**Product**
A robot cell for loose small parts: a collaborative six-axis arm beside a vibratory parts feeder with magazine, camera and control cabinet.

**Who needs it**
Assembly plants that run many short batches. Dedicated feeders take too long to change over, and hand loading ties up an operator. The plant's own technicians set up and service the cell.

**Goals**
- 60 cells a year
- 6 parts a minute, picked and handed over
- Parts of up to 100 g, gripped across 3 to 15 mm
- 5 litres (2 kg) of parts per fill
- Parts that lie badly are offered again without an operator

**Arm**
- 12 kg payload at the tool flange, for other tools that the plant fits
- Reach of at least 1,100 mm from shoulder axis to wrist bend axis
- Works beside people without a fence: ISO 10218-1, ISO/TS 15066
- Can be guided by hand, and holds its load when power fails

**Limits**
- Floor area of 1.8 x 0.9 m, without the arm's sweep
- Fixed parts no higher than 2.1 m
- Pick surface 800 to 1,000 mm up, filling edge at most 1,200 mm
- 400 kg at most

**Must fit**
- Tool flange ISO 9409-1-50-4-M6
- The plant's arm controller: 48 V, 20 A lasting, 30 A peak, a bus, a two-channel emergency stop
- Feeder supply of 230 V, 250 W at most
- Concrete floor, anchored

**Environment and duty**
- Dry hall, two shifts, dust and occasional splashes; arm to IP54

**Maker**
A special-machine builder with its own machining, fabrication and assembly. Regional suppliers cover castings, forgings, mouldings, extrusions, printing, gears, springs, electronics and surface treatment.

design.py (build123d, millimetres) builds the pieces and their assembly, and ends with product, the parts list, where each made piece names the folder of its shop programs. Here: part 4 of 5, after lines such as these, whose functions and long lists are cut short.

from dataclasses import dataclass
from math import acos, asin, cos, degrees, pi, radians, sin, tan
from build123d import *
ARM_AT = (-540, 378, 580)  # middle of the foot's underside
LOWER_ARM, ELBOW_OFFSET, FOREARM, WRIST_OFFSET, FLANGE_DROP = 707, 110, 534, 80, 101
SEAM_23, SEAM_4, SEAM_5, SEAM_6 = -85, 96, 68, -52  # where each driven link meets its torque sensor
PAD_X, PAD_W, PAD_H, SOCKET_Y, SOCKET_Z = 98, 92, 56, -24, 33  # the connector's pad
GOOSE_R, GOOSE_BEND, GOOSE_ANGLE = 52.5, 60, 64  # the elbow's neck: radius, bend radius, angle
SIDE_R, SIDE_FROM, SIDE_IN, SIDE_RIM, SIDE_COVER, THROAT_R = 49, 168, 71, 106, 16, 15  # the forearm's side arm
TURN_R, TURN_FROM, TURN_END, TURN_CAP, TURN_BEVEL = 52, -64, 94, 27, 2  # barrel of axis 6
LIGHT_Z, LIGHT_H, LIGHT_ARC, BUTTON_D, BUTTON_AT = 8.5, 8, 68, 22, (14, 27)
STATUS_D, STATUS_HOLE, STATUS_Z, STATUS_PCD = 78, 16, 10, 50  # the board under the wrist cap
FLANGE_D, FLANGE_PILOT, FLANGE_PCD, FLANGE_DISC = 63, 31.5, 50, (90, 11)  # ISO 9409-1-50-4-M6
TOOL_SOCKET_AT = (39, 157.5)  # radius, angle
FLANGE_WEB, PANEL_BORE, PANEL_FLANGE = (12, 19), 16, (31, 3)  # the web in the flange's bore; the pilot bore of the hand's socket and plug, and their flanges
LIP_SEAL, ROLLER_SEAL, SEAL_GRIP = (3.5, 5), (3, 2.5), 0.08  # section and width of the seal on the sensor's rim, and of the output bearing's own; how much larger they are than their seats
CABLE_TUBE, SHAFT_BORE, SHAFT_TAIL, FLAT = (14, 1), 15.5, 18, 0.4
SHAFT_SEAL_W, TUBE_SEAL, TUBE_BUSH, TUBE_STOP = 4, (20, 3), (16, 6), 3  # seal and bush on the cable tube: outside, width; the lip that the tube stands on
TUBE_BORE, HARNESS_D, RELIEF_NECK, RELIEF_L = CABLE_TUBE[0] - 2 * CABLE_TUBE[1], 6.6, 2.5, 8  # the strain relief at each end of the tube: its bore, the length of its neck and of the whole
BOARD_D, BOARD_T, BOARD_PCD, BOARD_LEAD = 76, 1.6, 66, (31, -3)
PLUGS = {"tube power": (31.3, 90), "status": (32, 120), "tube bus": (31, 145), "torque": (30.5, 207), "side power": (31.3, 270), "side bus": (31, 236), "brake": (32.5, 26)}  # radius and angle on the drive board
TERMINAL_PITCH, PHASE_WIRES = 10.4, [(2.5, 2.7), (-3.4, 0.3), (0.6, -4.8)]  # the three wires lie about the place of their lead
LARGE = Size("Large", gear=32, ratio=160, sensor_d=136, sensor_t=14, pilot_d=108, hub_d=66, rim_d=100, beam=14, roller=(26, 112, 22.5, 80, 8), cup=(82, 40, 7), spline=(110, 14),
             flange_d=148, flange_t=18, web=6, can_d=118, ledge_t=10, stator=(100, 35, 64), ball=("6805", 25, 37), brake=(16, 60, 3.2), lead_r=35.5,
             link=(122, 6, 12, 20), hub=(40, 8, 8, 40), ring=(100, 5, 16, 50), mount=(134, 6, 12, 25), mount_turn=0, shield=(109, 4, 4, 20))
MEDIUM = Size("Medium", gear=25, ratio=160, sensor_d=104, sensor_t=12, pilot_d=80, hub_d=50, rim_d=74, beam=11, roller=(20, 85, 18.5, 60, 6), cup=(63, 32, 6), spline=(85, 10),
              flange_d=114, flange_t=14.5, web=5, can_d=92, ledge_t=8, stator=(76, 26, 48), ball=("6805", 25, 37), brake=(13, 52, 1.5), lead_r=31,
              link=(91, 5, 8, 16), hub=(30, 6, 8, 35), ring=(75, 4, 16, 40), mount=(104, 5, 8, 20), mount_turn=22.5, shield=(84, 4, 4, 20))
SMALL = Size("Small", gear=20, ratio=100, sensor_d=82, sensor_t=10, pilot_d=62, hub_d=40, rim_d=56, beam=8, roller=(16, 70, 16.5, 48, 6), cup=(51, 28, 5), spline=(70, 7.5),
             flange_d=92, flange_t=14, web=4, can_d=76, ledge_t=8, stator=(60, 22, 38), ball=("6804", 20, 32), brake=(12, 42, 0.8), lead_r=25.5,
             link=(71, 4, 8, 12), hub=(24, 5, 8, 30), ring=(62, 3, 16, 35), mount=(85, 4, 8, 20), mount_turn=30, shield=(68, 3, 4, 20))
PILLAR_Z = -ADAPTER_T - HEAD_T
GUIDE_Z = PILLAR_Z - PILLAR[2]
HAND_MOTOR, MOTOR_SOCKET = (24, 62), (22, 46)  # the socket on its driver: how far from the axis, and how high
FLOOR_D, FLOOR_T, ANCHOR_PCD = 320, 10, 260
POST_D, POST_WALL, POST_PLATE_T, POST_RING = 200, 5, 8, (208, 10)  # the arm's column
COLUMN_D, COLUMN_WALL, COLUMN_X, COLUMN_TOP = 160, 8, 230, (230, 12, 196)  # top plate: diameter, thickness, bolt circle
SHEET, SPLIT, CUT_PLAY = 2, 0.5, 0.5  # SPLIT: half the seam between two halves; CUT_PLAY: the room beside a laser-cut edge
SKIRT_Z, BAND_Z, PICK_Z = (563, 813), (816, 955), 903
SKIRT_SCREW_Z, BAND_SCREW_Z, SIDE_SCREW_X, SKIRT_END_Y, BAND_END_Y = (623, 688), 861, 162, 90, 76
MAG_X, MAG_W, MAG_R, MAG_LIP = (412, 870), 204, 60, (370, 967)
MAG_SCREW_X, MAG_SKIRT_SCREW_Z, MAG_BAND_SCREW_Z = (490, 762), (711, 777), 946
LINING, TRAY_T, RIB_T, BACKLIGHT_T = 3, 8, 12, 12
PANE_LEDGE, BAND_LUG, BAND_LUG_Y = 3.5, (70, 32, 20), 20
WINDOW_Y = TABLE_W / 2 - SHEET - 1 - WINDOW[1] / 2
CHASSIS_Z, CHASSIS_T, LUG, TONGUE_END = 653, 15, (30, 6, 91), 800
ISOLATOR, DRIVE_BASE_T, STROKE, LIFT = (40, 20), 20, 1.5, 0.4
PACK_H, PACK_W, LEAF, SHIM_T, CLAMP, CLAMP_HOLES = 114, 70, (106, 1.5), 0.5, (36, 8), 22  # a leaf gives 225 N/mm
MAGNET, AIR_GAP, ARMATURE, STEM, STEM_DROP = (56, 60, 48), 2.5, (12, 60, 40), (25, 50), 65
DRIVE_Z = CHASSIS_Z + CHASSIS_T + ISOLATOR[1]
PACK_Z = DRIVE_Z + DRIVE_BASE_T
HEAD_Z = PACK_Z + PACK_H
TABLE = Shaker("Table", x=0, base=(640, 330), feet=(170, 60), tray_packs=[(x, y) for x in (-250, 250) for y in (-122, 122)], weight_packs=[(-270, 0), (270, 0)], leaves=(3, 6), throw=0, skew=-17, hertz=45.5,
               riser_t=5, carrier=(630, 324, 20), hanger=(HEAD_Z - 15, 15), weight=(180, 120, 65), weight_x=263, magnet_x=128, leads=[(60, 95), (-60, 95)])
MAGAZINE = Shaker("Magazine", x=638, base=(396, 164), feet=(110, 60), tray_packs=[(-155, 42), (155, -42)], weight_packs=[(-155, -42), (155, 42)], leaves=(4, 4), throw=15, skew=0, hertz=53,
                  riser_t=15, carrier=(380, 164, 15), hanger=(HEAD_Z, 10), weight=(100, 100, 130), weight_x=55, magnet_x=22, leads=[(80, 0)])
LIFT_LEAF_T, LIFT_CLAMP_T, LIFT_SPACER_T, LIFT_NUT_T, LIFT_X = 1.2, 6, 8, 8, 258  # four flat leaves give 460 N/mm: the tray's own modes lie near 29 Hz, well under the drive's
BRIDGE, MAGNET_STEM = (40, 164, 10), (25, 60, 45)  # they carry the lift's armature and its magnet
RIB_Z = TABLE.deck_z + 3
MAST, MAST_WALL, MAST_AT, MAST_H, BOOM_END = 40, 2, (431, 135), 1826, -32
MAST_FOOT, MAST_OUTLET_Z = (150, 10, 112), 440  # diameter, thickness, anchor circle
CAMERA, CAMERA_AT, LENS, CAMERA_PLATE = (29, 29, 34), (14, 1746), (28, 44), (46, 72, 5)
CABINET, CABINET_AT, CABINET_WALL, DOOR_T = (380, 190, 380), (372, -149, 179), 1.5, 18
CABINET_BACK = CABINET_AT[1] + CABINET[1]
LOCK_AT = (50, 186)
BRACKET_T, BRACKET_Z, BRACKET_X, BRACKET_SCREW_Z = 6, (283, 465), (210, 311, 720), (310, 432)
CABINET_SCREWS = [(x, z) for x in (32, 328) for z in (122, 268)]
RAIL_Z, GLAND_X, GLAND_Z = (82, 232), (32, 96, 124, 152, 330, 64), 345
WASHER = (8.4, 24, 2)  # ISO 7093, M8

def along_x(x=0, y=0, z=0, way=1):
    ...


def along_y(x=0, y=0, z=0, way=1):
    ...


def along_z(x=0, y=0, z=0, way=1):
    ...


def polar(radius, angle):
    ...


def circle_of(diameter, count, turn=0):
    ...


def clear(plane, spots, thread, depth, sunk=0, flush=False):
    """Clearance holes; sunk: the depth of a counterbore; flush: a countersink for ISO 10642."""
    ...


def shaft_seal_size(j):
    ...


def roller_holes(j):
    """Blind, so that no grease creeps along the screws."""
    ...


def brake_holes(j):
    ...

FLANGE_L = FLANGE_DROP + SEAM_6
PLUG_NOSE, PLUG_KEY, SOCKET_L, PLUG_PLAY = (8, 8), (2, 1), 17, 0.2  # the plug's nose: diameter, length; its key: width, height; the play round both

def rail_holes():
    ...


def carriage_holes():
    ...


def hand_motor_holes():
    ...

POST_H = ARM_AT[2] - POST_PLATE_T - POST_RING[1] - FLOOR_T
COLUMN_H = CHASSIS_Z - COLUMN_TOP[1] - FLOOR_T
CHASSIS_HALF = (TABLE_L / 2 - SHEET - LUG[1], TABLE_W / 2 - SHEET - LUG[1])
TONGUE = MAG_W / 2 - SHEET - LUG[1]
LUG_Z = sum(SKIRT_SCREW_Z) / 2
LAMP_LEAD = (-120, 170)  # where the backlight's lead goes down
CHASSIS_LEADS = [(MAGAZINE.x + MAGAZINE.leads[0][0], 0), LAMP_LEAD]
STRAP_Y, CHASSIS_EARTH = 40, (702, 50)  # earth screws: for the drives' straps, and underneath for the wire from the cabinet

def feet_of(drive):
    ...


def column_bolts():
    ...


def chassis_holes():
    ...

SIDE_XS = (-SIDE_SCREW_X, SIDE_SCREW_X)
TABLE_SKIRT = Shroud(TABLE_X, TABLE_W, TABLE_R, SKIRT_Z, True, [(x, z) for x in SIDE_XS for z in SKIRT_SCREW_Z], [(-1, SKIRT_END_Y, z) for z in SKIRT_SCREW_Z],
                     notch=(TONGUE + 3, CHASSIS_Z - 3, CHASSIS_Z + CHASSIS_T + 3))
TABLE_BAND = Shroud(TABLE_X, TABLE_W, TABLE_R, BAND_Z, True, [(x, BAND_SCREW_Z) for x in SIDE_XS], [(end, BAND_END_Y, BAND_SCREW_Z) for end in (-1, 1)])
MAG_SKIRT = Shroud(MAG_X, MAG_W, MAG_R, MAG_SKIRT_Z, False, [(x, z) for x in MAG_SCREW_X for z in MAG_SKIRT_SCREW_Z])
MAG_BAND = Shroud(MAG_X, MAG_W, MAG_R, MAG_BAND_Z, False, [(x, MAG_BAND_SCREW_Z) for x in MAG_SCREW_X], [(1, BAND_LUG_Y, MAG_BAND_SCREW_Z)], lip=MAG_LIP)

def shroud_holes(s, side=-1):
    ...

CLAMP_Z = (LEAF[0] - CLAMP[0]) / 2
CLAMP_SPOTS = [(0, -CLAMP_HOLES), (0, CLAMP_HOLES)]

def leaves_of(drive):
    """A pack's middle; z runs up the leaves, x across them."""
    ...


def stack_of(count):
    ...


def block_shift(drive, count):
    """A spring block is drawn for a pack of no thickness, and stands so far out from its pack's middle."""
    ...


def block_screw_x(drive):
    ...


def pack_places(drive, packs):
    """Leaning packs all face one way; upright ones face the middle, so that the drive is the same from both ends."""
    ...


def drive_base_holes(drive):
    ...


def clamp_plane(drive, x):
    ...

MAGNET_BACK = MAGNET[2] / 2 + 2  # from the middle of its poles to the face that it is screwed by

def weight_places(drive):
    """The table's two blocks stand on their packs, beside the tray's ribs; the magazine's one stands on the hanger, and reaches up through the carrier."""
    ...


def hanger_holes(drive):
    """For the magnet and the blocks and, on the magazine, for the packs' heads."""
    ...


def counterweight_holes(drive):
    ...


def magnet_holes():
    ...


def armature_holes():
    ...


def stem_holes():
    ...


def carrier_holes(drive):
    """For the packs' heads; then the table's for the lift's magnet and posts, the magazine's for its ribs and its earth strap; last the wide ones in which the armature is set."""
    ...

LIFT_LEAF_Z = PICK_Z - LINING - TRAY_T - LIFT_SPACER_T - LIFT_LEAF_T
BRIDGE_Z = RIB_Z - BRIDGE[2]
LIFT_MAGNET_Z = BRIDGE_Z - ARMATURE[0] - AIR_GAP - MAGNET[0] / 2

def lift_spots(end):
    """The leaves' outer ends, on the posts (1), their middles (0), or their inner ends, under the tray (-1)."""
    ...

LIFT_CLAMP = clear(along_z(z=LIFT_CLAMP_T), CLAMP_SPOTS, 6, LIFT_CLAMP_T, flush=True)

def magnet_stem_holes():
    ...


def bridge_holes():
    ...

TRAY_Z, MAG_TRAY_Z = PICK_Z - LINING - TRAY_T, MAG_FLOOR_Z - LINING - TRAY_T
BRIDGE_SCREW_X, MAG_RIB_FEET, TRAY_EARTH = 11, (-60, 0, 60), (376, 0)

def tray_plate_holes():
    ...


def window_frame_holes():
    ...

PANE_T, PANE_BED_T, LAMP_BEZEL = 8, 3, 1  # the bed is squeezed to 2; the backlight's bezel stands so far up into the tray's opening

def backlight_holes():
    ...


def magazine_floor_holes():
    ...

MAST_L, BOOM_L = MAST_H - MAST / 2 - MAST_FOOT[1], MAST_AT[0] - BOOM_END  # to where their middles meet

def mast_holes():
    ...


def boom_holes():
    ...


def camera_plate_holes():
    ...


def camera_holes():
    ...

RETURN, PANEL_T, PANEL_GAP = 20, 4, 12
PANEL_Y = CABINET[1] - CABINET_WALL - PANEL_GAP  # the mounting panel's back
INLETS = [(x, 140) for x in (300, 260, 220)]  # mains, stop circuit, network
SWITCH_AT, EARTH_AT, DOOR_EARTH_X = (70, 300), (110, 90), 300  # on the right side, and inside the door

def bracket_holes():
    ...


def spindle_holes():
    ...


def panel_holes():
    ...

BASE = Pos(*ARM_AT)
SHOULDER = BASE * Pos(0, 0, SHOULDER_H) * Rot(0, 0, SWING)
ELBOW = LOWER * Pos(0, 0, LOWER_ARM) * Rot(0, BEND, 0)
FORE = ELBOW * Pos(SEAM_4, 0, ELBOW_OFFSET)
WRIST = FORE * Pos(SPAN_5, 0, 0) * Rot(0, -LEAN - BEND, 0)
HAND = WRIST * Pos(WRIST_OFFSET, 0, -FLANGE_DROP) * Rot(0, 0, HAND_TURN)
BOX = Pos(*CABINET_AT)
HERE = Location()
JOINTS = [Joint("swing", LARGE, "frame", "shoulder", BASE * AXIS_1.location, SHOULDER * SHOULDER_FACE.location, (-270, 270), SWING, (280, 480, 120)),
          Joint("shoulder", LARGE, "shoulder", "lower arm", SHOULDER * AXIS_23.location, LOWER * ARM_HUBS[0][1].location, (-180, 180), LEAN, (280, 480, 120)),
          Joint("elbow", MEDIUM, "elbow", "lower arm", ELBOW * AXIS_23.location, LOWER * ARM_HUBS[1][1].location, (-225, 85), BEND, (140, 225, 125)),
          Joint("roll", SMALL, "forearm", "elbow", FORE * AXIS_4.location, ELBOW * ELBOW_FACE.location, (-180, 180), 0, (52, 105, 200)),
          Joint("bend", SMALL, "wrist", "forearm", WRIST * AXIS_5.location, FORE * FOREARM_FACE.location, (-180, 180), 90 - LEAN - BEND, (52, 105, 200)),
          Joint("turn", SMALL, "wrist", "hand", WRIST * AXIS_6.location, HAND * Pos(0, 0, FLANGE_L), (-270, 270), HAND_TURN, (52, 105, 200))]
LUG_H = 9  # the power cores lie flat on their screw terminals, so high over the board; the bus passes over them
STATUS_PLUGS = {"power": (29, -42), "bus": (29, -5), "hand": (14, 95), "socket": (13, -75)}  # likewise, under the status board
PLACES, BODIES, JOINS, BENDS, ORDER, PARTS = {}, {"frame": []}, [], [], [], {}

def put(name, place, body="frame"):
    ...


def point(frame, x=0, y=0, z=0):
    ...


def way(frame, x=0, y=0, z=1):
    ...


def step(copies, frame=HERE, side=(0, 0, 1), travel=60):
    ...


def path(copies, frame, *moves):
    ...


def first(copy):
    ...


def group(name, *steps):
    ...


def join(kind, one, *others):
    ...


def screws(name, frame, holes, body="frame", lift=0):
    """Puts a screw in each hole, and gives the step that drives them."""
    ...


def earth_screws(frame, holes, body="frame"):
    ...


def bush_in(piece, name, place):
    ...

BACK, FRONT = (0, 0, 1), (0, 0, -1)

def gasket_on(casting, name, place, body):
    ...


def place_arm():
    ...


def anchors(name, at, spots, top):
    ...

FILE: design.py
def place_column(name, at, *stack, foot="Floor plate", pad=False):
    """A floor plate and what is welded on it, from the bottom up."""
    copies = [put(foot, Pos(*at))] + [put(piece, Pos(*at, z)) for piece, z in stack]
    for below, above in zip(copies, copies[1:]):
        join("weld", below, above)  # MAG fillet welds
    steps = [first(copies[0]), *[step(c, travel=30) for c in copies[1:]]]
    if pad:
        seat = put("Column pad", along_y(at[0], -COLUMN_D / 2, sum(BRACKET_SCREW_Z) / 2, -1).location)
        join("weld", copies[1], seat)
        steps.append(step(seat, side=(0, -1, 0)))
    return [step(group(name, *steps)), anchors("Floor anchor M12", at, circle_of(ANCHOR_PCD, 4), FLOOR_T)]


def place_chassis():
    level = Pos(0, 0, CHASSIS_Z)
    chassis = put("Chassis", level)
    faces = [Plane((x, side * CHASSIS_HALF[1], LUG_Z), (-side, 0, 0), (0, side, 0)) for x in SIDE_XS for side in (-1, 1)]
    faces += [Plane((-CHASSIS_HALF[0], side * SKIRT_END_Y, LUG_Z), (0, -1, 0), (-1, 0, 0)) for side in (-1, 1)]
    lugs = [put("Skirt lug", face.location) for face in faces]
    cheeks = [put("Cheek", along_y(0, y, CHASSIS_Z, -1).location) for y in (-TONGUE, TONGUE + LUG[1])]
    join("weld", chassis, *lugs, *cheeks)  # MAG fillet welds
    frame = group("chassis", first(chassis), *[step(lug, face.location, travel=20) for lug, face in zip(lugs, faces)], step(cheeks[0], side=(0, -1, 0)), step(cheeks[1], side=(0, 1, 0)),
                  *[bush_in(chassis, "Cable bush", level * Pos(*spot, CHASSIS_T)) for spot in CHASSIS_LEADS], *[earth_screws(level, holes) for holes in chassis_holes()[1:]])
    return [step(frame), screws("Cap screw M10x25", level, clear(along_z(z=CHASSIS_T), column_bolts(), 10, CHASSIS_T))]


def place_pack(name, drive, place, count, body):
    """Leaves and shims, clamped on a foot block and, turned over, on a head block that moves with body."""
    ends = [(place, "frame"), (place * Pos(0, 0, PACK_H) * Rot(0, 180, 0), body)]
    across, pitch, stack = place * leaves_of(drive) * Rot(0, -90, 0), LEAF[1] + SHIM_T, stack_of(count)
    blocks = [put("Spring block" if drive.throw else "Upright spring block", end * Pos(block_shift(drive, count), 0), owner) for end, owner in ends]
    leaves = [put("Leaf spring", across * Pos(0, 0, k * pitch - stack / 2)) for k in range(count)]
    shims = [[put("Spring shim", across * Pos(side * CLAMP_Z, 0, k * pitch - SHIM_T - stack / 2), owner) for side, (_, owner) in zip((-1, 1), ends)] for k in range(1, count)]
    clamps = [put("Spring clamp", end * clamp_plane(drive, -stack / 2).location, owner) for end, owner in ends]
    tighten = [screws("Cap screw M8x30", end, clear(clamp_plane(drive, -stack / 2 - CLAMP[1]), CLAMP_SPOTS, 8, CLAMP[1]), owner) for end, owner in ends]
    if body != "frame":
        BENDS.extend([leaf, blocks[1]] for leaf in leaves)
    layers = [leaves[0], *[layer for pair in zip(shims, leaves[1:]) for layer in pair], clamps[0]]
    return group(name, first(blocks[0]), *[step(layer, across, travel=20) for layer in layers], tighten[0], step(blocks[1], across, travel=20), step(clamps[1], across, FRONT, 20), tighten[1])


def place_drive(drive, body, fit_carrier):
    """One vibratory drive; fit_carrier gives the steps for what else its carrier bears."""
    n, at = drive.name, lambda z, x=0, y=0: Pos(drive.x + x, y, z)
    feet = [put("Isolator", Pos(x, y, CHASSIS_Z + CHASSIS_T)) for x, y in feet_of(drive)]
    kinds = (("tray", body, drive.tray_packs, drive.leaves[0]), ("weight", "frame", drive.weight_packs, drive.leaves[1]))
    packs = [place_pack(f"{n.lower()} {kind} pack {k + 1}", drive, at(PACK_Z) * place, count, owner) for kind, owner, spots, count in kinds for k, place in enumerate(pack_places(drive, spots))]
    bed, on_hanger, on_carrier = put(f"{n} drive base", at(DRIVE_Z)), at(drive.hanger[0]), at(drive.carrier_z)
    base = group(f"{n.lower()} base", first(bed), *[bush_in(bed, "Cable bush", at(PACK_Z, *spot)) for spot in drive.leads], earth_screws(at(DRIVE_Z), drive_base_holes(drive)[2]),
                 *[step(pack, travel=20) for pack in packs], screws("Cap screw M8x30", at(DRIVE_Z), drive_base_holes(drive)[0]))
    magnet, blocks = put("Drive magnet", at(drive.hanger[0], drive.magnet_x) * Rot(180, 0, 0)), [at(0) * place for place in weight_places(drive)]
    on_magnet, on_blocks, *on_heads = hanger_holes(drive)
    weight = group(f"{n.lower()} weight", first(put(f"{n} hanger", on_hanger)), step(magnet, side=FRONT), screws(f"Flush screw M8x{drive.hanger[1] + 10}", on_hanger, on_magnet),
                   step([put(f"{n} counterweight", place) for place in blocks]), screws(f"Cap screw M8x{drive.hanger[1] + 15}", on_hanger, on_blocks))
    hang = [screws("Flush screw M8x25", on_hanger, *on_heads)] if on_heads else [screws("Cap screw M8x70", place, counterweight_holes(drive)[1]) for place in blocks]
    out = -block_shift(drive, drive.leaves[0]) - block_screw_x(drive)
    risers = [put(f"{n} riser", at(HEAD_Z) * place * Pos(out, 0), body) for place in pack_places(drive, drive.tray_packs)]
    carrier, on_stem = put(f"{n} carrier", on_carrier, body), at(drive.carrier_z, drive.stem_x)
    armature = put("Armature", on_stem * Pos(STEM[0] / 2, 0, ARMATURE[2] / 2 - STEM_DROP), body)
    stem = group(f"{n.lower()} armature", first(put("Armature stem", on_stem, body)), step(armature, side=(1, 0, 0)), screws("Cap screw M6x30", on_stem, stem_holes()[1], body))
    hung = carrier_holes(drive)[3]
    deck = group(f"{n.lower()} carrier", first(carrier), step(stem, side=FRONT), step([put("Washer M8", on_carrier * p, body) for p in hung.places()], travel=10),
                 screws("Cap screw M8x35", on_carrier, hung, body, lift=WASHER[2]), *fit_carrier(on_carrier))
    PARTS[n.lower()] = dict(magnet=magnet, armature=armature)
    return [step(feet, travel=30), step(base, travel=140), screws("Cap screw M8x30", at(DRIVE_Z), drive_base_holes(drive)[1]), step(weight, travel=100), *hang, step(risers, travel=20), step(deck, travel=200),
            screws("Cap screw M8x40", on_carrier, carrier_holes(drive)[0], body)]


def place_shroud(shape, body, near, far=None):
    """Both halves; with no far piece, the far half is the near one turned round."""
    halves = [(near, HERE, -1, -1), (far, HERE, 1, 1) if far else (near, Rot(0, 0, 180), -1, 1)]
    steps = []
    for name, place, drawn, side in halves:
        steps.append(step(put(name, place, body), side=(0, side, 0), travel=shape.width / 2 + 20))
        steps += [screws("Thread lock button screw M6x10", place, holes, body) for holes in shroud_holes(shape, drawn)]
    return steps


def place_table():
    at = lambda name, end, z, body: [put(name, Pos(x, y, z), body) for x, y in lift_spots(end)]
    leaves, above = at("Lift leaf spring", 0, LIFT_LEAF_Z, "table carrier"), LIFT_LEAF_Z + LIFT_LEAF_T
    spacers, nuts = at("Lift spacer", -1, above, "table"), at("Lift nut plate", -1, LIFT_LEAF_Z - LIFT_NUT_T, "table")
    for leaf, spacer, nut in zip(leaves, spacers, nuts):
        BENDS.extend([[leaf, spacer], [leaf, nut]])
    springs, posts, clamps = [], at("Lift post", 1, TABLE.deck_z, "table carrier"), at("Lift clamp", 1, above, "table carrier")
    for k, (post, leaf, clamp, spot) in enumerate(zip(posts, leaves, clamps, lift_spots(1))):
        springs.append(group(f"lift spring {k + 1}", first(post), step(leaf, travel=20), step(clamp, travel=20), screws("Flush screw M6x25", Pos(*spot, above), LIFT_CLAMP, "table carrier")))
    on_stem = Pos(-MAGNET_BACK - MAGNET_STEM[0] / 2, 0, TABLE.carrier_z)
    magnet = put("Drive magnet", Pos(-MAGNET_BACK, 0, LIFT_MAGNET_Z) * Rot(0, 90, 0), "table carrier")
    armature = put("Armature", Pos(0, 0, BRIDGE_Z) * Rot(0, 90, 0), "table")
    PARTS["lift"] = dict(magnet=magnet, armature=armature)

    def fit_carrier(place):
        body = "table carrier"
        hung = group("lift magnet", first(put("Magnet stem", on_stem, body)), step(magnet, side=(1, 0, 0)), screws("Cap screw M8x35", on_stem, magnet_stem_holes()[1], body))
        return [step(hung, side=FRONT), screws("Cap screw M8x35", place, carrier_holes(TABLE)[1], body)]

    steps = place_drive(TABLE, "table carrier", fit_carrier)
    cross = [put("Cross rib", along_x(x - RIB_T / 2, 0, RIB_Z).location, "table") for x in SIDE_XS]
    long = [put("Long rib", along_y(0, side * BAND_END_Y + RIB_T / 2, RIB_Z, -1).location, "table") for side in (-1, 1)]
    for rib in long:
        join("weld", rib, *cross)  # TIG fillet welds
    level, on_frame, on_lamp, on_bridge = Pos(0, 0, TRAY_Z), Pos(0, WINDOW_Y, TRAY_Z + TRAY_T), Pos(0, WINDOW_Y, TRAY_Z - BACKLIGHT_T), Pos(0, 0, BRIDGE_Z)
    tray, lamp, pane, lining = put("Tray plate", level, "table"), put("Backlight", on_lamp, "table"), put("Window", Pos(0, WINDOW_Y, PICK_Z - PANE_T), "table"), put("Table lining", Pos(0, 0, TRAY_Z + TRAY_T), "table")
    join("glue", tray, lining)
    on_ribs, _, _, on_leaves, earth = tray_plate_holes()
    bridge = group("bridge", first(put("Armature bridge", on_bridge, "table")), step(armature, side=FRONT), screws("Cap screw M6x20", on_bridge, bridge_holes()[0], "table"))
    ribs = group("table ribs", first(cross[0]), step(long, travel=50), step(cross[1], side=FRONT), step(bridge, side=FRONT), screws("Cap screw M5x20", on_bridge, bridge_holes()[1], "table"))
    sprung = [step(spacers, side=FRONT), *[step(spring, side=FRONT) for spring in springs], step(nuts, side=FRONT), screws("Flush screw M6x25", level, on_leaves, "table")]
    top = group("table top", first(tray), step(lamp, side=FRONT), screws("Cap screw M4x16", on_lamp, backlight_holes(), "table"), earth_screws(level, earth, "table"), *sprung, step(ribs, side=FRONT),
                screws("Flush screw M5x16", level, on_ribs, "table"), gasket_on(lamp, "Window bed", on_lamp * Pos(0, 0, BACKLIGHT_T + LAMP_BEZEL), "table"), step(pane), step(put("Window frame", on_frame, "table")),
                screws("Flush screw M3x8", on_frame, window_frame_holes(), "table"), step(lining))
    from_below = [step(put("Cap screw M8x35", Pos(0, 0, TABLE.carrier_z) * place, "table carrier"), side=FRONT, travel=TABLE.carrier_z - CHASSIS_Z + 60) for place in carrier_holes(TABLE)[2].places()]
    return steps + [step(top, travel=100), *from_below,
                    *place_shroud(TABLE_SKIRT, "frame", "Table skirt near", "Table skirt far"), *place_shroud(TABLE_BAND, "table", "Table band")]


def place_magazine():
    """With the shrouds off, all its drive's screws are reached from the sides, under the floor."""

    def fit_carrier(place):
        _, feet, earth, _ = carrier_holes(MAGAZINE)
        ribs = [put("Magazine rib", along_x(x - RIB_T / 2, 0, MAGAZINE.deck_z).location, "magazine") for x in MAG_SCREW_X]
        return [step(ribs, travel=20), screws("Flush screw M6x30", place, feet, "magazine"), earth_screws(place, earth, "magazine")]

    steps = place_drive(MAGAZINE, "magazine", fit_carrier)
    level, (on_ribs, on_lug) = Pos(0, 0, MAG_TRAY_Z), magazine_floor_holes()
    floor, lining = put("Magazine floor", level, "magazine"), put("Magazine lining", Pos(0, 0, MAG_TRAY_Z + TRAY_T), "magazine")
    lug = put("Band lug", along_x(MAG_X[1] - SHEET - BAND_LUG[2], 0, MAG_TRAY_Z - BAND_LUG[1] / 2).location, "magazine")
    join("glue", floor, lining)
    top = group("magazine top", first(floor), step(lug, side=FRONT), screws("Flush screw M5x16", level, on_lug, "magazine"))
    return steps + [step(top), screws("Flush screw M5x16", level, on_ribs, "magazine"), step(lining),
                    *place_shroud(MAG_SKIRT, "frame", "Magazine skirt near", "Magazine skirt far"), *place_shroud(MAG_BAND, "magazine", "Magazine band near", "Magazine band far")]


BOOM = Pos(*MAST_AT, MAST_H - MAST / 2)
CAMERA_Y = MAST_AT[1] - MAST / 2 - CAMERA_PLATE[2] - CAMERA[1] / 2


def place_mast():
    on_foot = Pos(*MAST_AT, MAST_FOOT[1])
    foot, mast, boom = put("Mast foot", Pos(*MAST_AT)), put("Mast", on_foot), put("Boom", BOOM)
    plug = put("Boom plug", BOOM * along_x(-BOOM_L).location)
    grommets = [put("Grommet", on_foot * mast_holes().places()[0]), put("Grommet", BOOM * boom_holes()[1].places()[0])]
    join("weld", mast, foot, boom)  # MAG welds
    nuts = [put("Rivet nut", BOOM * place) for place in boom_holes()[0].places()]
    join("press", boom, plug)
    join("crimp", boom, *nuts)
    on_plate, on_camera = along_y(y=MAST_AT[1] - MAST / 2, way=-1).location, Pos(CAMERA_AT[0], CAMERA_Y, CAMERA_AT[1])
    tower = group("mast", first(foot), step(mast), step(boom), step(plug, side=(-1, 0, 0)), step([*nuts, grommets[0]], side=(0, -1, 0), travel=20), step(grommets[1], travel=20))
    bolts = [path(put("Floor anchor M8", on_foot * Pos(u, v)), HERE, (0, 0, 30), (500, 0, 0) if v < -1 else (0, 200, 0)) for u, v in circle_of(MAST_FOOT[2], 4)]
    return [step(tower, side=(1, 1, 0), travel=200), *bolts, step(put("Camera plate", on_plate), side=(0, -1, 0)), screws("Thread lock cover screw M4x12", on_plate, camera_plate_holes()[0]),
            step(put("Camera", on_camera), side=(0, -1, 0)), screws("Button screw M3x8", on_plate, camera_plate_holes()[1]), step(put("Lens", on_camera), side=FRONT)]


# name: rail, place along it, width, height, depth
DEVICES = {"Circuit breaker": (1, 278, 36, 86, 72), "Stop contactor": (1, 232, 45, 80, 85), "Power supply": (1, 180, 40, 100, 105), "Light driver": (1, 140, 23, 90, 70),
           "Network coupler": (1, 92, 52, 100, 75), "Terminal block": (0, 270, 52, 60, 48), "Table controller": (0, 196, 70, 110, 110), "Magazine controller": (0, 110, 70, 110, 110)}
DOOR_FACE = BOX * along_y(y=-4 - DOOR_T, way=-1).location
LOCK = DOOR_FACE * Pos(*LOCK_AT)
PANEL = BOX * along_y(y=PANEL_Y, way=-1).location


def place_cabinet():
    box, door = put("Enclosure", BOX), put("Door", BOX, "door")
    case, spindle, tongue = put("Lock case", LOCK, "door"), put("Lock spindle", LOCK, "lock"), put("Lock tongue", LOCK, "lock")
    on_wall = BOX * along_x(CABINET[0] - CABINET_WALL, *EARTH_AT, -1).location
    stud = put("Earth stud", on_wall)
    join("weld", box, stud)  # stud weld
    steps = [first(box), path(stud, BOX, (-40, 0, 0), (0, -200, 0))]
    outlets = [(BOX * along_y(x, CABINET[1], GLAND_Z).location, (0, -15, 0)) for x in GLAND_X] + [(BOX * along_z(x, y, way=-1).location, (0, 0, 40)) for x, y in INLETS]
    for place, way_in in outlets:
        steps += [step(put("Cable gland", place), place, travel=20), path(put("Gland nut", place * Pos(0, 0, -CABINET_WALL - 5)), BOX, way_in, (0, -250, 0))]
    side = BOX * along_x(CABINET[0], *SWITCH_AT).location
    switch = [path(put("Main switch", side), BOX, (-30, 0, 0), (0, -150, 0)), step(put("Switch knob", side), side, travel=15)]
    rails = [PANEL * Pos(CABINET[0] / 2 - 10, z, PANEL_T) for z in RAIL_Z]
    panel, rail_copies = put("Mounting panel", PANEL), [put("Rail", place) for place in rails]
    fitted = [first(panel), step(rail_copies, PANEL), screws("Thread lock button screw M4x6", PANEL, panel_holes(), lift=1)]
    for name, (rail, x, *_) in DEVICES.items():
        copy = put(name, PANEL * Pos(x, RAIL_Z[rail], PANEL_T))
        join("snap", copy, rail_copies[rail])
        fitted.append(step(copy, PANEL, travel=20))
    standoffs = [put("Panel standoff", PANEL * Pos(u, v, -PANEL_GAP)) for u, v in CABINET_SCREWS]
    door_stud = put("Earth stud", DOOR_FACE * along_z(DOOR_EARTH_X, EARTH_AT[1], -CABINET_WALL, -1).location, "door")
    join("weld", door, door_stud)  # stud weld
    lock = group("door", first(door), step(door_stud, side=(0, 1, 0), travel=20), step([case, spindle], LOCK, travel=40), step(put("Lock nut", LOCK * Pos(0, 0, -CABINET_WALL - 4), "door"), LOCK, FRONT, 30),
                 step(tongue, LOCK, FRONT, 15), screws("Thread lock button screw M6x10", LOCK, spindle_holes(), "lock", lift=0.2))
    return [step(put("Cabinet bracket", HERE), side=(0, -1, 0), travel=200), screws("Thread lock button screw M10x20", HERE, bracket_holes()[0]), step(group("cabinet", *steps), side=(1, -1, 0), travel=100),
            step(standoffs, PANEL, travel=200), step(group("panel", *fitted), PANEL, travel=220), screws("Cap screw M6x12", PANEL, clear(along_z(z=PANEL_T), CABINET_SCREWS, 6, PANEL_T)),
            *switch, step(lock, side=(0, -1, 0))]


def place_all():
    top = FLOOR_T + POST_H
    steps = place_column("front column", (-COLUMN_X, 0), ("Front column", FLOOR_T), ("Column top", FLOOR_T + COLUMN_H))
    steps += place_column("rear column", (COLUMN_X, 0), ("Rear column", FLOOR_T), ("Column top", FLOOR_T + COLUMN_H), pad=True)
    steps += place_chassis() + place_table() + place_magazine() + place_cabinet() + place_mast()
    steps += place_column("arm column", ARM_AT[:2], ("Arm column", FLOOR_T), ("Arm column ring", top), ("Arm column plate", top + POST_RING[1]), foot="Arm floor plate")
    steps += place_arm()
    ORDER.extend(steps)


CABLES = []
# The arm's harness is of loose, fine-stranded PTFE cores without a jacket. Through each joint it is gripped at the drive board and at the torque sensor, and laid with 3 of slack between them
# at the middle of the range. It stays within 3.3 of the axis and clear of the tube; three quarters of a turn take up 0.6 of that slack.
PLUS, MINUS = (2.7, "red rubber"), (2.7, "black rubber")  # 2.5 mm2
BUS, THIN = (3.5, "#6a3d9a rubber"), (2, "white rubber")
SUPPLY, PHASES, HAND_LEAD = (3, "black rubber"), (5, "#30302e rubber"), (3.6, "black rubber")  # cores of 0.25 mm2; three cores of 2.1 mm2; 24 V with the bus, 0.34 mm2
POLES = {PLUS: 1, MINUS: -1}
LANES = {PLUS: (2, 47.5), MINUS: (2, 132.5), THIN: (2.35, 198), BUS: (1.6, 285)}  # radius and angle in the tube
LAST_LANES = {HAND_LEAD: (1.5, 145), THIN: (2.3, 245), SUPPLY: (1.8, 325)}  # in that of axis 6


def cable(kind, *corners, bend=0):
    """A cable through corners (body, point), rounded to three diameters."""
    d, finish = kind
    radius, through = bend or 3.05 * d, []
    points = [Vector(p) for _, p in corners]
    legs = [(b - a).normalized() for a, b in zip(points, points[1:])]
    for k, (body, _) in enumerate(corners):
        before, after = legs[max(k - 1, 0)], legs[min(k, len(legs) - 1)]
        cut = radius * tan(radians(before.get_angle(after)) / 2)
        for at, heading in ((points[k] - before * cut, before), (points[k] + after * cut, after)):
            if not through or (at - Vector(through[-1][1])).length > 1:
                through.append([body, [round(v, 2) for v in at], [round(v, 4) for v in heading]])
    CABLES.append({"d": d, "finish": finish, "through": through})


def from_plug(a, plug, kind, to):
    """From the drive board over to a lane along the joint's axis: up out of a plug, or flat off a power terminal."""
    top, (x, y) = a.size.board_at + BOARD_T, polar(*PLUGS[plug])
    heights = [top + LUG_H] if kind in POLES else [top, top + (LUG_H + kind[0] if kind is BUS else 3.05 * kind[0])]
    return [*[(a.housing, point(a.motor, x + POLES.get(kind, 0) * TERMINAL_PITCH / 2, y, z)) for z in heights], (a.housing, to + Vector(way(a.fixed)) * heights[-1])]


def lane(a, kind, depth=0):
    return point(a.motor, *polar(*(LAST_LANES if a.name == "turn" else LANES)[kind]), depth)


def between_grips(a, kind):
    """The length that twists."""
    return [(a.housing, lane(a, kind, a.size.board_at + BOARD_T - RELIEF_L)), (a.link, lane(a, kind, RELIEF_L))]


def through_tube(a, kind, plug=None):
    """From the drive board through the hollow shaft to the driven link's face."""
    return from_plug(a, plug or ("tube power" if kind in POLES else "tube bus"), kind, lane(a, kind)) + between_grips(a, kind)


def local(frame, world):
    return (frame.inverse() * Pos(world)).position

def lay_arm_cables():
    swing, shoulder, elbow, roll, bend, turn = JOINTS
    for kind, side, shift, in_wrist in ((PLUS, "side power", -3.3, (37, -11, 23)), (MINUS, "side power", -0.5, (37, -7, 19.6)), (BUS, "side bus", 2.8, (39.3, 0, 15.5))):
        y, z = SOCKET_Y + shift, SOCKET_Z
        start = from_plug(swing, side, kind, point(swing.fixed))[:-1]
        low = local(BASE, start[-1][1]).Z
        cable(kind, *start, ("frame", point(BASE, 45, y, low)), ("frame", point(BASE, 66, y, z)), ("frame", point(BASE, PAD_X - 9, y, z)))
        p, under = local(SHOULDER, lane(swing, kind)), -LARGE.can_d / 2 - 7 - shift
        cable(kind, *through_tube(swing, kind), ("shoulder", point(SHOULDER, p.X, p.Y, under)), *from_plug(shoulder, side, kind, point(SHOULDER, p.X, SEAM_23, under))[::-1])
        cable(kind, *through_tube(shoulder, kind), *[("lower arm", lane(a, kind, -45 - 1.5 * shift)) for a in (shoulder, elbow)], *through_tube(elbow, kind)[::-1])
        p, (x, z) = local(ELBOW, lane(roll, kind)), polar(MEDIUM.can_d / 2 + 6, GOOSE_ANGLE + 1.4 * shift)
        cable(kind, *from_plug(elbow, side, kind, point(ELBOW, x, SEAM_23, z)), ("elbow", point(ELBOW, x, p.Y, z)), ("elbow", point(ELBOW, 52 - shift, p.Y, p.Z)), *through_tube(roll, kind)[::-1])
        start, p = from_plug(roll, side, kind, point(roll.fixed))[:-1], local(FORE, lane(bend, kind))
        y = SIDE_RIM - 12 + shift
        cable(kind, *start, ("forearm", point(FORE, local(FORE, start[-1][1]).X, y, p.Z)), ("forearm", point(FORE, p.X, y, p.Z)), *through_tube(bend, kind)[::-1])
        x, y, z = in_wrist
        end = from_plug(turn, side, kind, point(WRIST, x, y, SEAM_6))
        if kind is MINUS:  # round the plus terminal
            end.insert(1, ("wrist", point(turn.motor, TERMINAL_PITCH / 2, -BOARD_D / 2, SMALL.board_at + BOARD_T + LUG_H)))
        cable(kind, *from_plug(bend, side, kind, point(WRIST, x, SEAM_5, z)), ("wrist", point(WRIST, x, y, z)), *end[::-1])
    status = turn.fixed * Pos(0, 0, TURN_END - SEAM_6 + STATUS_Z)

    def from_status(plug, to):
        """From a plug under the status board down to a point in the drive board's top face."""
        spot, rise = polar(*STATUS_PLUGS[plug]), Vector(way(status)) * 6
        return [("wrist", p) for p in (point(status, *spot), point(status, *spot) - rise, to + rise, to)]

    for kind, plug, outlet in ((SUPPLY, "power", "status"), (BUS, "bus", "tube bus")):
        cable(kind, *from_status(plug, point(turn.motor, *polar(*PLUGS[outlet]), SMALL.board_at + BOARD_T)))
    down = lambda plug, kind: from_status(plug, lane(turn, kind, SMALL.board_at + BOARD_T)) + between_grips(turn, kind)
    cable(HAND_LEAD, *down("hand", HAND_LEAD), ("hand", lane(turn, HAND_LEAD, FLANGE_WEB[0] + SOCKET_L - FLANGE_L)))
    back, (reach, high) = PILLAR_Z - PANEL_FLANGE[1], MOTOR_SOCKET
    cable(HAND_LEAD, *[("hand", point(HAND, 0, y, z)) for y, z in ((0, back), (0, back - 11), (-reach, back - 11), (-reach, GUIDE_Z + high))])
    z = FLANGE_L - 6
    cable(SUPPLY, *down("socket", SUPPLY), ("hand", lane(turn, SUPPLY, z - FLANGE_L)), *[("hand", point(HAND, *polar(r, TOOL_SOCKET_AT[1]), z)) for r in (FLANGE_PILOT / 2, TOOL_SOCKET_AT[0] - 2)],
          ("hand", point(HAND, *polar(*TOOL_SOCKET_AT), z - 2)))
    for x in (side * BUTTON_AT[0] + lead for side in (-1, 1) for lead in (-1.2, 1.2)):
        cable(THIN, *[("wrist", point(WRIST, WRIST_OFFSET + x, BUTTON_AT[1], TURN_END + z)) for z in (STATUS_Z + BOARD_T, TURN_CAP - 1)])
    for a in JOINTS:
        j, p = a.size, local(a.motor, lane(a, THIN))
        outward = lambda radius, depth: (a.link, point(a.motor, *tuple(p.normalized() * radius)[:2], depth))
        cable(THIN, *through_tube(a, THIN, "torque"), outward(p.length, -6.2), outward(11.2, -6.2), outward(j.hub_d / 2 - 3, -0.8))
        lead = [(j.lead_r, 0, j.stator_at + j.stator[1]), (j.lead_r, 0, j.brake_end + 4), ((j.lead_r + BOARD_LEAD[0]) / 2, BOARD_LEAD[1], j.board_at)]
        cable(PHASES, *[(a.housing, point(a.motor, *p)) for p in lead])
        cable(THIN, *[(a.housing, point(a.motor, *polar(*PLUGS["brake"]), z)) for z in (j.brake_end, j.board_at)])


def terminal(name, end, shift=0, out=0):
    """A terminal on the top (1) or bottom (-1) of a unit in the cabinet, or a point so far out from it."""
    rail, x, _, height, depth = DEVICES[name]
    return "frame", point(PANEL, x + shift, RAIL_Z[rail] + end * (height / 2 + out), PANEL_T + min(depth - 25, 40))


def lay_feeder_cables():
    cord, wire, earth = (6, "black rubber"), (5, "grey rubber"), (2.5, "#9acd32 rubber")
    fixed = lambda *p: ("frame", Vector(*p))
    inside = lambda *p: ("frame", point(BOX, *p))

    def link(kind, one, other, reach=20):
        cable(kind, terminal(*one), terminal(*one, out=reach), terminal(*other, out=reach), terminal(*other))

    def out_of(gland, name, shift, *route):
        """From a unit's top, forward of the upper rail if need be, through a gland in the back wall."""
        x, rail = GLAND_X[gland], DEVICES[name][0]
        start = [terminal(name, 1, shift), terminal(name, 1, shift, out=24 if rail == 0 else GLAND_Z - RAIL_Z[1] - DEVICES[name][3] / 2 - 38)]
        if rail == 0:
            here = local(BOX, start[1][1])
            start += [inside(here.X, 52, here.Z), inside(x, 52, GLAND_Z)]
        else:
            start += [inside(x, 100, GLAND_Z - 38), inside(x, 100, GLAND_Z)]
        cable(cord, *start, inside(x, CABINET[1] + 50, GLAND_Z), *route)

    def to_magnet(drive, lead, x, z, body="frame"):
        """Up through the base, and in a free loop of 180 or more to the magnet's side."""
        (u, v), out = lead, MAGNET[1] / 2 + 40
        rise = [fixed(drive.x + u, v, z)] if v else [fixed(drive.x + u, v, PACK_Z + 35), fixed(drive.x + u, out, z)]
        return [*rise, (body, Vector(drive.x + x, v or out, z)), (body, Vector(drive.x + x, MAGNET[1] / 2, z))]

    y, z, under = CABINET_BACK + 50, CABINET_AT[2] + GLAND_Z, CHASSIS_Z - 30
    (drive_lead, lift_lead), (magazine_lead,) = TABLE.leads, MAGAZINE.leads
    out_of(0, "Table controller", 0, fixed(350, y, z), fixed(310, y + 10, under), fixed(120, y + 10, under), fixed(*drive_lead, under), *to_magnet(TABLE, drive_lead, TABLE.magnet_x, TABLE.hanger[0] - MAGNET[2] / 2))
    out_of(5, "Table controller", 10, fixed(CABINET_AT[0] + GLAND_X[5] - 30, y, z + 30), fixed(360, y, z + 30), fixed(320, y + 24, under), fixed(0, y + 24, under), fixed(*lift_lead, under),
           *to_magnet(TABLE, lift_lead, 0, LIFT_MAGNET_Z - 10, "table carrier"))
    out_of(1, "Light driver", 0, fixed(CABINET_AT[0] + GLAND_X[1] - 30, y, z - 30), fixed(350, y, z - 30), fixed(300, LAMP_LEAD[1], under), fixed(*LAMP_LEAD, under), fixed(*LAMP_LEAD, PACK_Z),
           ("table", Vector(*LAMP_LEAD, TRAY_Z - BACKLIGHT_T)))
    out_of(2, "Magazine controller", 0, fixed(CABINET_AT[0] + GLAND_X[2], y, under + 5), fixed(MAGAZINE.x + magazine_lead[0], 0, under + 5),
           *to_magnet(MAGAZINE, magazine_lead, MAGAZINE.magnet_x, MAGAZINE.hanger[0] - MAGNET[2] / 2))
    top, plug, (mx, my) = MAST_H + 3.5, CAMERA_AT[1] + CAMERA[2] + 54, MAST_AT
    out_of(3, "Network coupler", 0, fixed(CABINET_AT[0] + GLAND_X[3], y, MAST_OUTLET_Z), fixed(mx, y - 8, MAST_OUTLET_Z), fixed(mx, my + 6, MAST_OUTLET_Z), fixed(mx - 3, my, MAST_OUTLET_Z + 60),
           fixed(mx - 3, my, top + 2), fixed(mx - 70, my, top), fixed(CAMERA_AT[0] - 13, my, top), fixed(CAMERA_AT[0] - 13, my, plug + 49), fixed(CAMERA_AT[0], CAMERA_Y - 3, plug + 49),
           fixed(CAMERA_AT[0], CAMERA_Y - 3, plug))
    (x0, y0), (x1, _), (x2, _) = INLETS
    for x, shift in ((x0, 18), (x1, -8)):
        end = terminal("Terminal block", -1, shift)
        cable(cord, inside(x, y0, -25), inside(x, y0, 14), ("frame", end[1] - Vector(0, 0, 12)), end)
    here = local(BOX, terminal("Network coupler", -1)[1])
    cable(cord, inside(x2, y0, -25), inside(x2, y0, 13), inside(50, y0, 13), inside(50, y0, here.Z - 22), terminal("Network coupler", -1, out=22), terminal("Network coupler", -1))
    switch = CABINET[0] - 30
    cable(wire, terminal("Terminal block", 1, 18), terminal("Terminal block", 1, 18, 30), inside(switch, SWITCH_AT[0], 170), inside(switch, SWITCH_AT[0], SWITCH_AT[1] - 22))
    cable(wire, inside(switch, SWITCH_AT[0], SWITCH_AT[1] + 22), inside(switch, SWITCH_AT[0], SWITCH_AT[1] + 36), terminal("Circuit breaker", 1, 8, 61), terminal("Circuit breaker", 1, 8))
    link(wire, ("Circuit breaker", -1, 8), ("Stop contactor", -1, 12))
    link(wire, ("Circuit breaker", -1, -8), ("Power supply", -1, 0), 28)
    link(wire, ("Power supply", 1, -10), ("Light driver", 1, 8), 17)
    link(wire, ("Power supply", 1, 10), ("Network coupler", 1, 18), 26)
    link(wire, ("Stop contactor", -1, 0), ("Table controller", 1, 20), 18)
    link(wire, ("Stop contactor", -1, -12), ("Magazine controller", 1, 20), 20)
    link(wire, ("Terminal block", 1, -18), ("Stop contactor", -1, 19), 24)
    link(wire, ("Network coupler", -1, 18), ("Table controller", 1, -20), 17)
    link(wire, ("Network coupler", -1, -18), ("Magazine controller", 1, -20), 17)
    x, (y, z) = CABINET[0] - CABINET_WALL - 3, EARTH_AT
    cable(earth, terminal("Terminal block", 1, 5), terminal("Terminal block", 1, 5, 25), inside(x - 12, y, z + 45), inside(x, y, z + 25), inside(x, y, z + 6))
    in_door, lug = CABINET_WALL - DOOR_T - 1.5, CHASSIS_Z - 2.5
    cable(earth, inside(x, y - 6, z), inside(x, 70, z), inside(335, 50, 40), *[("door", point(BOX, u, in_door, v)) for u, v in ((335, 40), (DOOR_EARTH_X, 40), (DOOR_EARTH_X, z - 6))])
    out, (u, v) = CABINET_BACK + 48, CHASSIS_EARTH
    cable((4.6, earth[1]), inside(x, y + 6, z), inside(x, 140, z), inside(x, 140, GLAND_Z), inside(GLAND_X[4], 140, GLAND_Z), fixed(u, out, CABINET_AT[2] + GLAND_Z), fixed(u, out, lug), fixed(u, v + 6, lug))
    on_table, on_magazine = Vector(TRAY_EARTH[0], 6, TRAY_Z - 2), Vector(MAGAZINE.x + carrier_holes(MAGAZINE)[2].spots[0][0] - 6, 0, MAGAZINE.deck_z + 2)
    for drive, body, end, (u, v) in ((TABLE, "table", on_table, (TRAY_EARTH[0], 40)), (MAGAZINE, "magazine", on_magazine, (MAGAZINE.strap_x, 0))):
        x, low, bed = drive.strap_x, CHASSIS_Z + CHASSIS_T + 2, PACK_Z + 2
        cable(earth, fixed(x, STRAP_Y - 6, low), fixed(x, 0, low), fixed(x, 0, bed), fixed(drive.x + drive_base_holes(drive)[2].spots[0][0] + drive.inward * 6, 0, bed))
        rise = [fixed(x, STRAP_Y + 22, PACK_Z), fixed(u, v, PACK_Z + 40)] if drive is TABLE else [fixed(x, STRAP_Y + 22, end.Z)]
        cable(earth, fixed(x, STRAP_Y + 6, low), fixed(x, STRAP_Y + 22, low), *rise, (body, Vector(u, v, end.Z)), (body, end))


def copies(name, piece):
    return [place * piece for place in PLACES[name]]


# ================================================================ what each piece is
GREY, WHITE, LIGHT, BLUE = "#858587", "#f2f2f2", "#cbcacc", "#123f78"
CAST, BAR, STRONG_BAR, PLATE = "aluminium A356", "aluminium 6061-T6", "aluminium 7075-T6", "aluminium 5052-H32"
STEEL, THIN_STEEL, HARD_COAT = "mild steel S235", "steel DC01", "#66676b anodised aluminium"
MADE = {
    (CAST, f"{GREY} paint"): ["Base", "Shoulder", "Lower arm", "Elbow"],
    (CAST, f"{WHITE} paint"): ["Forearm", "Wrist"],
    ("ABS", f"{GREY} plastic"): ["Lower arm cover"],
    ("ABS", f"{WHITE} plastic"): ["Forearm cover"],
    ("PA12", f"{GREY} plastic"): ["Shoulder cap", "Elbow cap"],
    ("PA12", f"{WHITE} plastic"): ["Forearm cap", "Bend cap", "Wrist cap", "Hand shell", "Hand light band", "Finger"],
    ("PA12", f"{BLUE} plastic"): ["Hand collar", "Hand bow", "Cable hood", "Hand guard"],
    ("PETG", "#20e020 plastic"): ["Light guide"],
    ("FR4", "green plastic"): ["Drive board", "Status board"],
    ("alloy steel 42CrMo4", "steel"): ["Large torque sensor", "Jaw", "Pinion"],
    (STRONG_BAR, HARD_COAT): ["Medium torque sensor", "Small torque sensor"],
    ("steel C45", "steel"): [f"{j.name} {name}" for j in (LARGE, MEDIUM, SMALL) for name in ("rotor shaft", "centring sleeve")],
    ("stainless steel 304", "stainless steel"): [f"{j.name} cable tube" for j in (LARGE, MEDIUM, SMALL)] + ["Slot cover", "Spring shim"],
    (BAR, "aluminium"): [f"{j.name} {name}" for j in (LARGE, MEDIUM, SMALL) for name in ("gear housing", "motor housing", "end shield")] + ["Hand head", "Hand pillar", "Jaw guide", "Armature stem", "Magnet stem", "Lift post"],
    (BAR, "#8e8e90 anodised aluminium"): ["Tool flange", "Hand adapter"],
    (PLATE, "aluminium"): ["Table carrier", "Long rib", "Cross rib", "Magazine rib", "Table riser", "Magazine riser", "Tray plate", "Magazine floor", "Band lug", "Armature bridge", "Lift spacer", "Heat block"],
    (PLATE, f"{WHITE} paint"): ["Window frame"],
    (PLATE, "black paint"): ["Camera plate"],
    (STEEL, f"{GREY} paint"): ["Arm column", "Arm column ring", "Arm column plate", "Arm floor plate"],
    (STEEL, f"{LIGHT} paint"): ["Floor plate", "Front column", "Rear column", "Column pad", "Column top", "Chassis", "Skirt lug", "Cheek", "Mast", "Boom", "Mast foot", "Cabinet bracket"],
    (STEEL, "zinc steel"): ["Table drive base", "Magazine drive base", "Table hanger", "Magazine hanger", "Table counterweight", "Magazine counterweight", "Magazine carrier", "Spring block",
                            "Upright spring block", "Spring clamp", "Lift clamp", "Lift nut plate", "Mounting panel"],
    (THIN_STEEL, f"{LIGHT} paint"): ["Table skirt near", "Table skirt far", "Table band", "Magazine skirt near", "Magazine skirt far", "Magazine band near", "Magazine band far"],
    ("rubber NBR", "#3c3c3e rubber"): ["Table lining", "Magazine lining"],
    ("rubber NBR", "black rubber"): ["Finger pad"],
    ("foam", f"{GREY} rubber"): ["Lower arm gasket", "Large cap gasket", "Medium cap gasket"],
    ("foam", f"{WHITE} rubber"): ["Forearm gasket", "Small cap gasket", "Window bed"],
    ("acrylic", "white plastic"): ["Window"],
}
SAME_SHAPE = {"Arm floor plate": "floor_plate"}


def thread(male, d, pitch, start, end):
    return [{"male": male, "d": d, "pitch": pitch, "from": [0, 0, start], "to": [0, 0, end]}]


def bought(name, finish, grams, material="steel", threads=()):
    return {"bought": name, "finish": finish, "material": material, "grams": grams, **({"threads": list(threads)} if threads else {})}


def joint_units(j, gear, roller, motor, brake):
    """The bought units of one size of joint; the last four are their masses."""
    n, reducer = j.name, f"strain wave reducer, cup type, size {j.gear}, ratio {j.ratio}"
    bearing = f"crossed-roller bearing {j.roller[0]} x {j.roller[1]} x {j.roller[2]}, rollers {j.roller[4]} on a circle of {j.roller[3]}, with a lip seal on its output side"
    frameless = f"frameless brushless motor {j.stator[0]} x {j.stator[1]}, 48 V"
    holding = f"spring-applied holding brake {j.brake[2]} N m, 24 V, with friction plate and hub"
    return {f"{n} flexspline": bought(reducer, "steel", round(0.2 * gear)), f"{n} circular spline": bought(reducer, "steel", round(0.42 * gear)), f"{n} wave generator": bought(reducer, "steel", round(0.38 * gear)),
            f"{n} roller bearing inner ring": bought(bearing, "steel", round(0.5 * roller)), f"{n} roller bearing outer ring": bought(bearing, "steel", round(0.5 * roller), threads=roller_holes(j).threads()),
            f"{n} roller bearing seal": bought(bearing, "black rubber", round(j.roller[3] / 20), "rubber FKM"),
            f"{n} motor stator": bought(frameless, "copper", round(0.7 * motor)), f"{n} motor rotor": bought(frameless, "blackened steel", round(0.3 * motor)),
            f"{n} brake body": bought(holding, "blackened steel", round(0.9 * brake), threads=brake_holes(j)[1].threads()), f"{n} brake disc": bought(holding, "#6b5a45 plastic", round(0.06 * brake)),
            f"{n} brake hub": bought(holding, "steel", round(0.04 * brake)), f"Shaft seal {j.ball[1]}": bought("shaft seal {} x {} x {}".format(*shaft_seal_size(j)), "black rubber", 1, "rubber FKM"),
            f"{n} lip seal": bought(f"shaft seal {j.sensor_d} x {j.seal_d:g} x {LIP_SEAL[1]}", "black rubber", round(j.sensor_d / 15), "rubber NBR"),
            f"{n} gauge foil": bought("strain gauge, two full bridges of 1000 ohm on polyimide", "#c98a2b plastic", 1, "polyimide")}


def list_pieces():
    pieces = {name: {"folder": SAME_SHAPE.get(name, name.lower().replace(" ", "_")), "material": material, "finish": finish} for (material, finish), names in MADE.items() for name in names}
    pieces |= joint_units(LARGE, 890, 1150, 1450, 620) | joint_units(MEDIUM, 420, 560, 600, 370) | joint_units(SMALL, 280, 340, 320, 270)
    for name in PLACES:
        kind, _, size = name.removeprefix("Thread lock ").partition(" screw ")
        if size:
            kind = kind.title()
            standard = {"Cap": "ISO4762", "Foot": "ISO4762", "Button": "ISO7380", "Cover": "ISO7380", "Flush": "ISO10642", "Set": "ISO4026", "Tapping": "TAPPING"}[kind]
            pieces[name] = {"bought": f"{standard} {size}", "finish": "blackened steel" if kind in ("Cap", "Foot", "Cover", "Set") else "zinc steel"}
        if name.startswith("Bearing "):
            pieces[name] = {"bought": f"BEARING {name.split()[1]}"}
    motor, vibrator = "brushless gear motor 24 V 11 W, 100:1, with driver, socket, encoder and holding brake", "solenoid actuator for vibratory feeders, 230 V 90 W, 300 N, coil and armature"
    guideway = "miniature profile rail MGN9, 55 long, tapped from below, with preloaded carriage MGN9H"
    enclosure = lock = "sheet steel enclosure 380 x 380 x 210 with door and quarter-turn lock, IP66"
    return pieces | {
        "Rotor encoder ring": bought("magnetic encoder ring 45, absolute, nonius tracks of 32 and 31 pole pairs, pole pitch 2, on hub with tolerance ring", "#3a3a3a plastic", 22),
        "Output encoder ring": bought("magnetic encoder ring 28.5, absolute, nonius tracks of 32 and 31 pole pairs, pole pitch 1.28, with tolerance ring", "#3a3a3a plastic", 9),
        "Strain relief": bought("split strain relief bush 12, for a harness of 6.6", "black rubber", 0.6, "silicone"),
        "Tube seal": bought(f"shaft seal {CABLE_TUBE[0]} x {TUBE_SEAL[0]} x {TUBE_SEAL[1]}", "black rubber", 0.5, "rubber FKM"), "Tube bush": bought("plain bearing bush 14 x 16 x 6, PTFE-lined", "bronze", 2, "bronze"),
        "Thermal pad": bought("thermal gap pad 2 mm, 5 W/mK, die-cut", "#d98fa6 rubber", 1, "silicone"), "Dowel 4x16": {"bought": "ISO2338 4x16"}, "Cover post": bought("spacer 3.2 x 6 x 20", "brass", 3, "brass"),
        "Jaw rail": bought(guideway, "stainless steel", 20, threads=rail_holes().threads()), "Rail carriage": bought(guideway, "stainless steel", 26, threads=carriage_holes().threads()),
        "Hand socket": bought("flange socket with leads, 4 poles, keyed, push-in, 24 V 4 A and bus", "blackened steel", 22, "brass"),
        "Hand plug": bought("flange plug with lead, 4 poles, keyed, push-in, 24 V 4 A and bus", "blackened steel", 26, "brass"),
        "Board spacer": bought("spacer 3.2 x 6 x 12", "brass", 2, "brass"), "Forearm cover spacer": bought("spacer 4.5 x 8 x 10", "aluminium", 1, "aluminium"),
        "Arm cover spacer": bought("spacer 5.5 x 10 x 16", "aluminium", 2, "aluminium"),
        "Panel standoff": bought("hexagon standoff M6 x 12, stud and socket", "zinc steel", 13, threads=thread(True, 6, 1, 0, -10) + thread(False, 6, 1, PANEL_GAP, PANEL_GAP - 9)),
        "Base socket": bought("hybrid panel socket M20, 48 V 30 A and bus", f"{GREY} paint", 70, "zinc", thread(True, 20, 1.5, 0, -10)),
        "Tool socket": bought("panel socket M8, 4 poles, 24 V and bus", "blackened steel", 7, threads=thread(True, 8, 1, 0, 3)),
        "Guiding button": bought("membrane push button 22", "#c4c4c6 plastic", 1, "PC"), "Dowel 6x12": {"bought": "ISO2338 6x12"},
        "Hand motor": bought(motor, "blackened steel", 130, threads=hand_motor_holes().threads()), "Hand motor shaft": bought(motor, "steel", 7),
        "Floor anchor M12": bought("hexagon bolt floor anchor M12", "zinc steel", 35, threads=thread(True, 12, 1.75, 0, -FLOOR_T)),
        "Floor anchor M8": bought("hexagon bolt floor anchor M8", "zinc steel", 12, threads=thread(True, 8, 1.25, 0, -MAST_FOOT[1])),
        "Isolator": bought("rubber isolator 40 x 20, M8 stud and socket", "black rubber", 65, "rubber NR", thread(True, 8, 1.25, 0, -13) + thread(False, 8, 1.25, ISOLATOR[1], ISOLATOR[1] - 11)),
        "Leaf spring": bought("GFRP leaf spring 106 x 70 x 1.5", "#c9c77a plastic", 20, "epoxy laminate") | {"flexible": True},
        "Lift leaf spring": bought("GFRP leaf spring 106 x 70 x 1.2", "#c9c77a plastic", 16, "epoxy laminate") | {"flexible": True},
        "Drive magnet": bought(vibrator, "black plastic", 950, threads=magnet_holes().threads()),
        "Armature": bought(vibrator, "steel", 220, threads=armature_holes().threads()),
        "Backlight": bought("LED backlight panel 24 V 18 W", "white plastic", 900, "aluminium"),
        "Camera": bought("GigE camera 5 MP, C-mount, PoE 4 W, with plug", "black paint", 100, "aluminium", [t for h in camera_holes() for t in h.threads()]),
        "Lens": bought("C-mount lens 16 mm", "black paint", 70, "aluminium", thread(True, 25.4, 0.794, 0, 4)),
        "Motor lead bush": bought("cable bush 7 x 9", "black rubber", 0.2, "silicone"),
        "Cable bush": bought("cable bush 24 x 15", "black rubber", 7, "rubber EPDM"),
        "Blanking plug": bought("ribbed blanking plug 3.5", "#8e8e90 rubber", 0.1, "silicone"), "Washer M8": bought("large washer M8, ISO 7093", "zinc steel", 6),
        "Rivet nut": bought("countersunk blind rivet nut M4", "zinc steel", 1, threads=thread(False, 4, 0.7, 0, -10)),
        "Earth screw": bought("earth screw M6 x 8 with toothed lock washer and ring lug", "zinc steel", 7, threads=thread(True, 6, 1, 0, -8)),
        "Boom plug": bought("tube end plug 40 x 40", "#b0b0b2 plastic", 8, "HDPE"), "Grommet": bought("grommet 22", "black rubber", 1, "rubber EPDM"),
        "Enclosure": bought(enclosure, f"{LIGHT} paint", 5600), "Door": bought(enclosure, f"{LIGHT} paint", 2100),
        "Lock case": bought(lock, "#77777a plastic", 25, "PA6-GF30", thread(True, 22, 1.5, 0, -20)), "Lock spindle": bought(lock, "zinc steel", 25, "zinc", spindle_holes().threads()),
        "Lock tongue": bought(lock, "zinc steel", 18), "Lock nut": bought("lock nut M22 x 1.5", "zinc steel", 8, threads=thread(False, 22, 1.5, 0, 4)),
        "Cable gland": {"bought": "GLAND M16", "finish": "grey plastic"}, "Gland nut": bought("gland nut M16 x 1.5", "grey plastic", 2, "PA6", thread(False, 16, 1.5, 0, 5)),
        "Main switch": bought("main switch 2-pole 230 V 16 A", "black plastic", 90, "PA6 V0", thread(True, 22, 1, 0, 5)), "Switch knob": bought("main switch knob", "red plastic", 25, "PA6 V0", thread(False, 22, 1, 0, 6)),
        "Earth stud": bought("earth stud M6 with lock washer, ring lug and nut", "zinc steel", 9), "Rail": bought("top-hat rail 35 x 7.5", "zinc steel", 95),
        "Circuit breaker": bought("circuit breaker 2-pole 230 V C4", "white plastic", 230, "PA6 V0"), "Stop contactor": bought("safety contactor 230 V 9 A, coil 24 V, two channels", "grey plastic", 350, "PA6 V0"),
        "Power supply": bought("rail power supply 230 V to 24 V 60 W", "aluminium", 330, "aluminium"), "Light driver": bought("LED driver 24 V 1 A", "grey plastic", 90, "PC V0"),
        "Network coupler": bought("Ethernet I/O coupler with PoE port, 24 V", "grey plastic", 250, "PC V0"), "Terminal block": bought("terminal block, 10 ways with earth", "#6f86a8 plastic", 100, "PA6 V0"),
        "Table controller": bought("vibration controller 230 V 3 A, two outputs with phase control", "#3d4650 plastic", 700, "PC V0"), "Magazine controller": bought("vibration controller 230 V 3 A, with level input", "#3d4650 plastic", 700, "PC V0")}
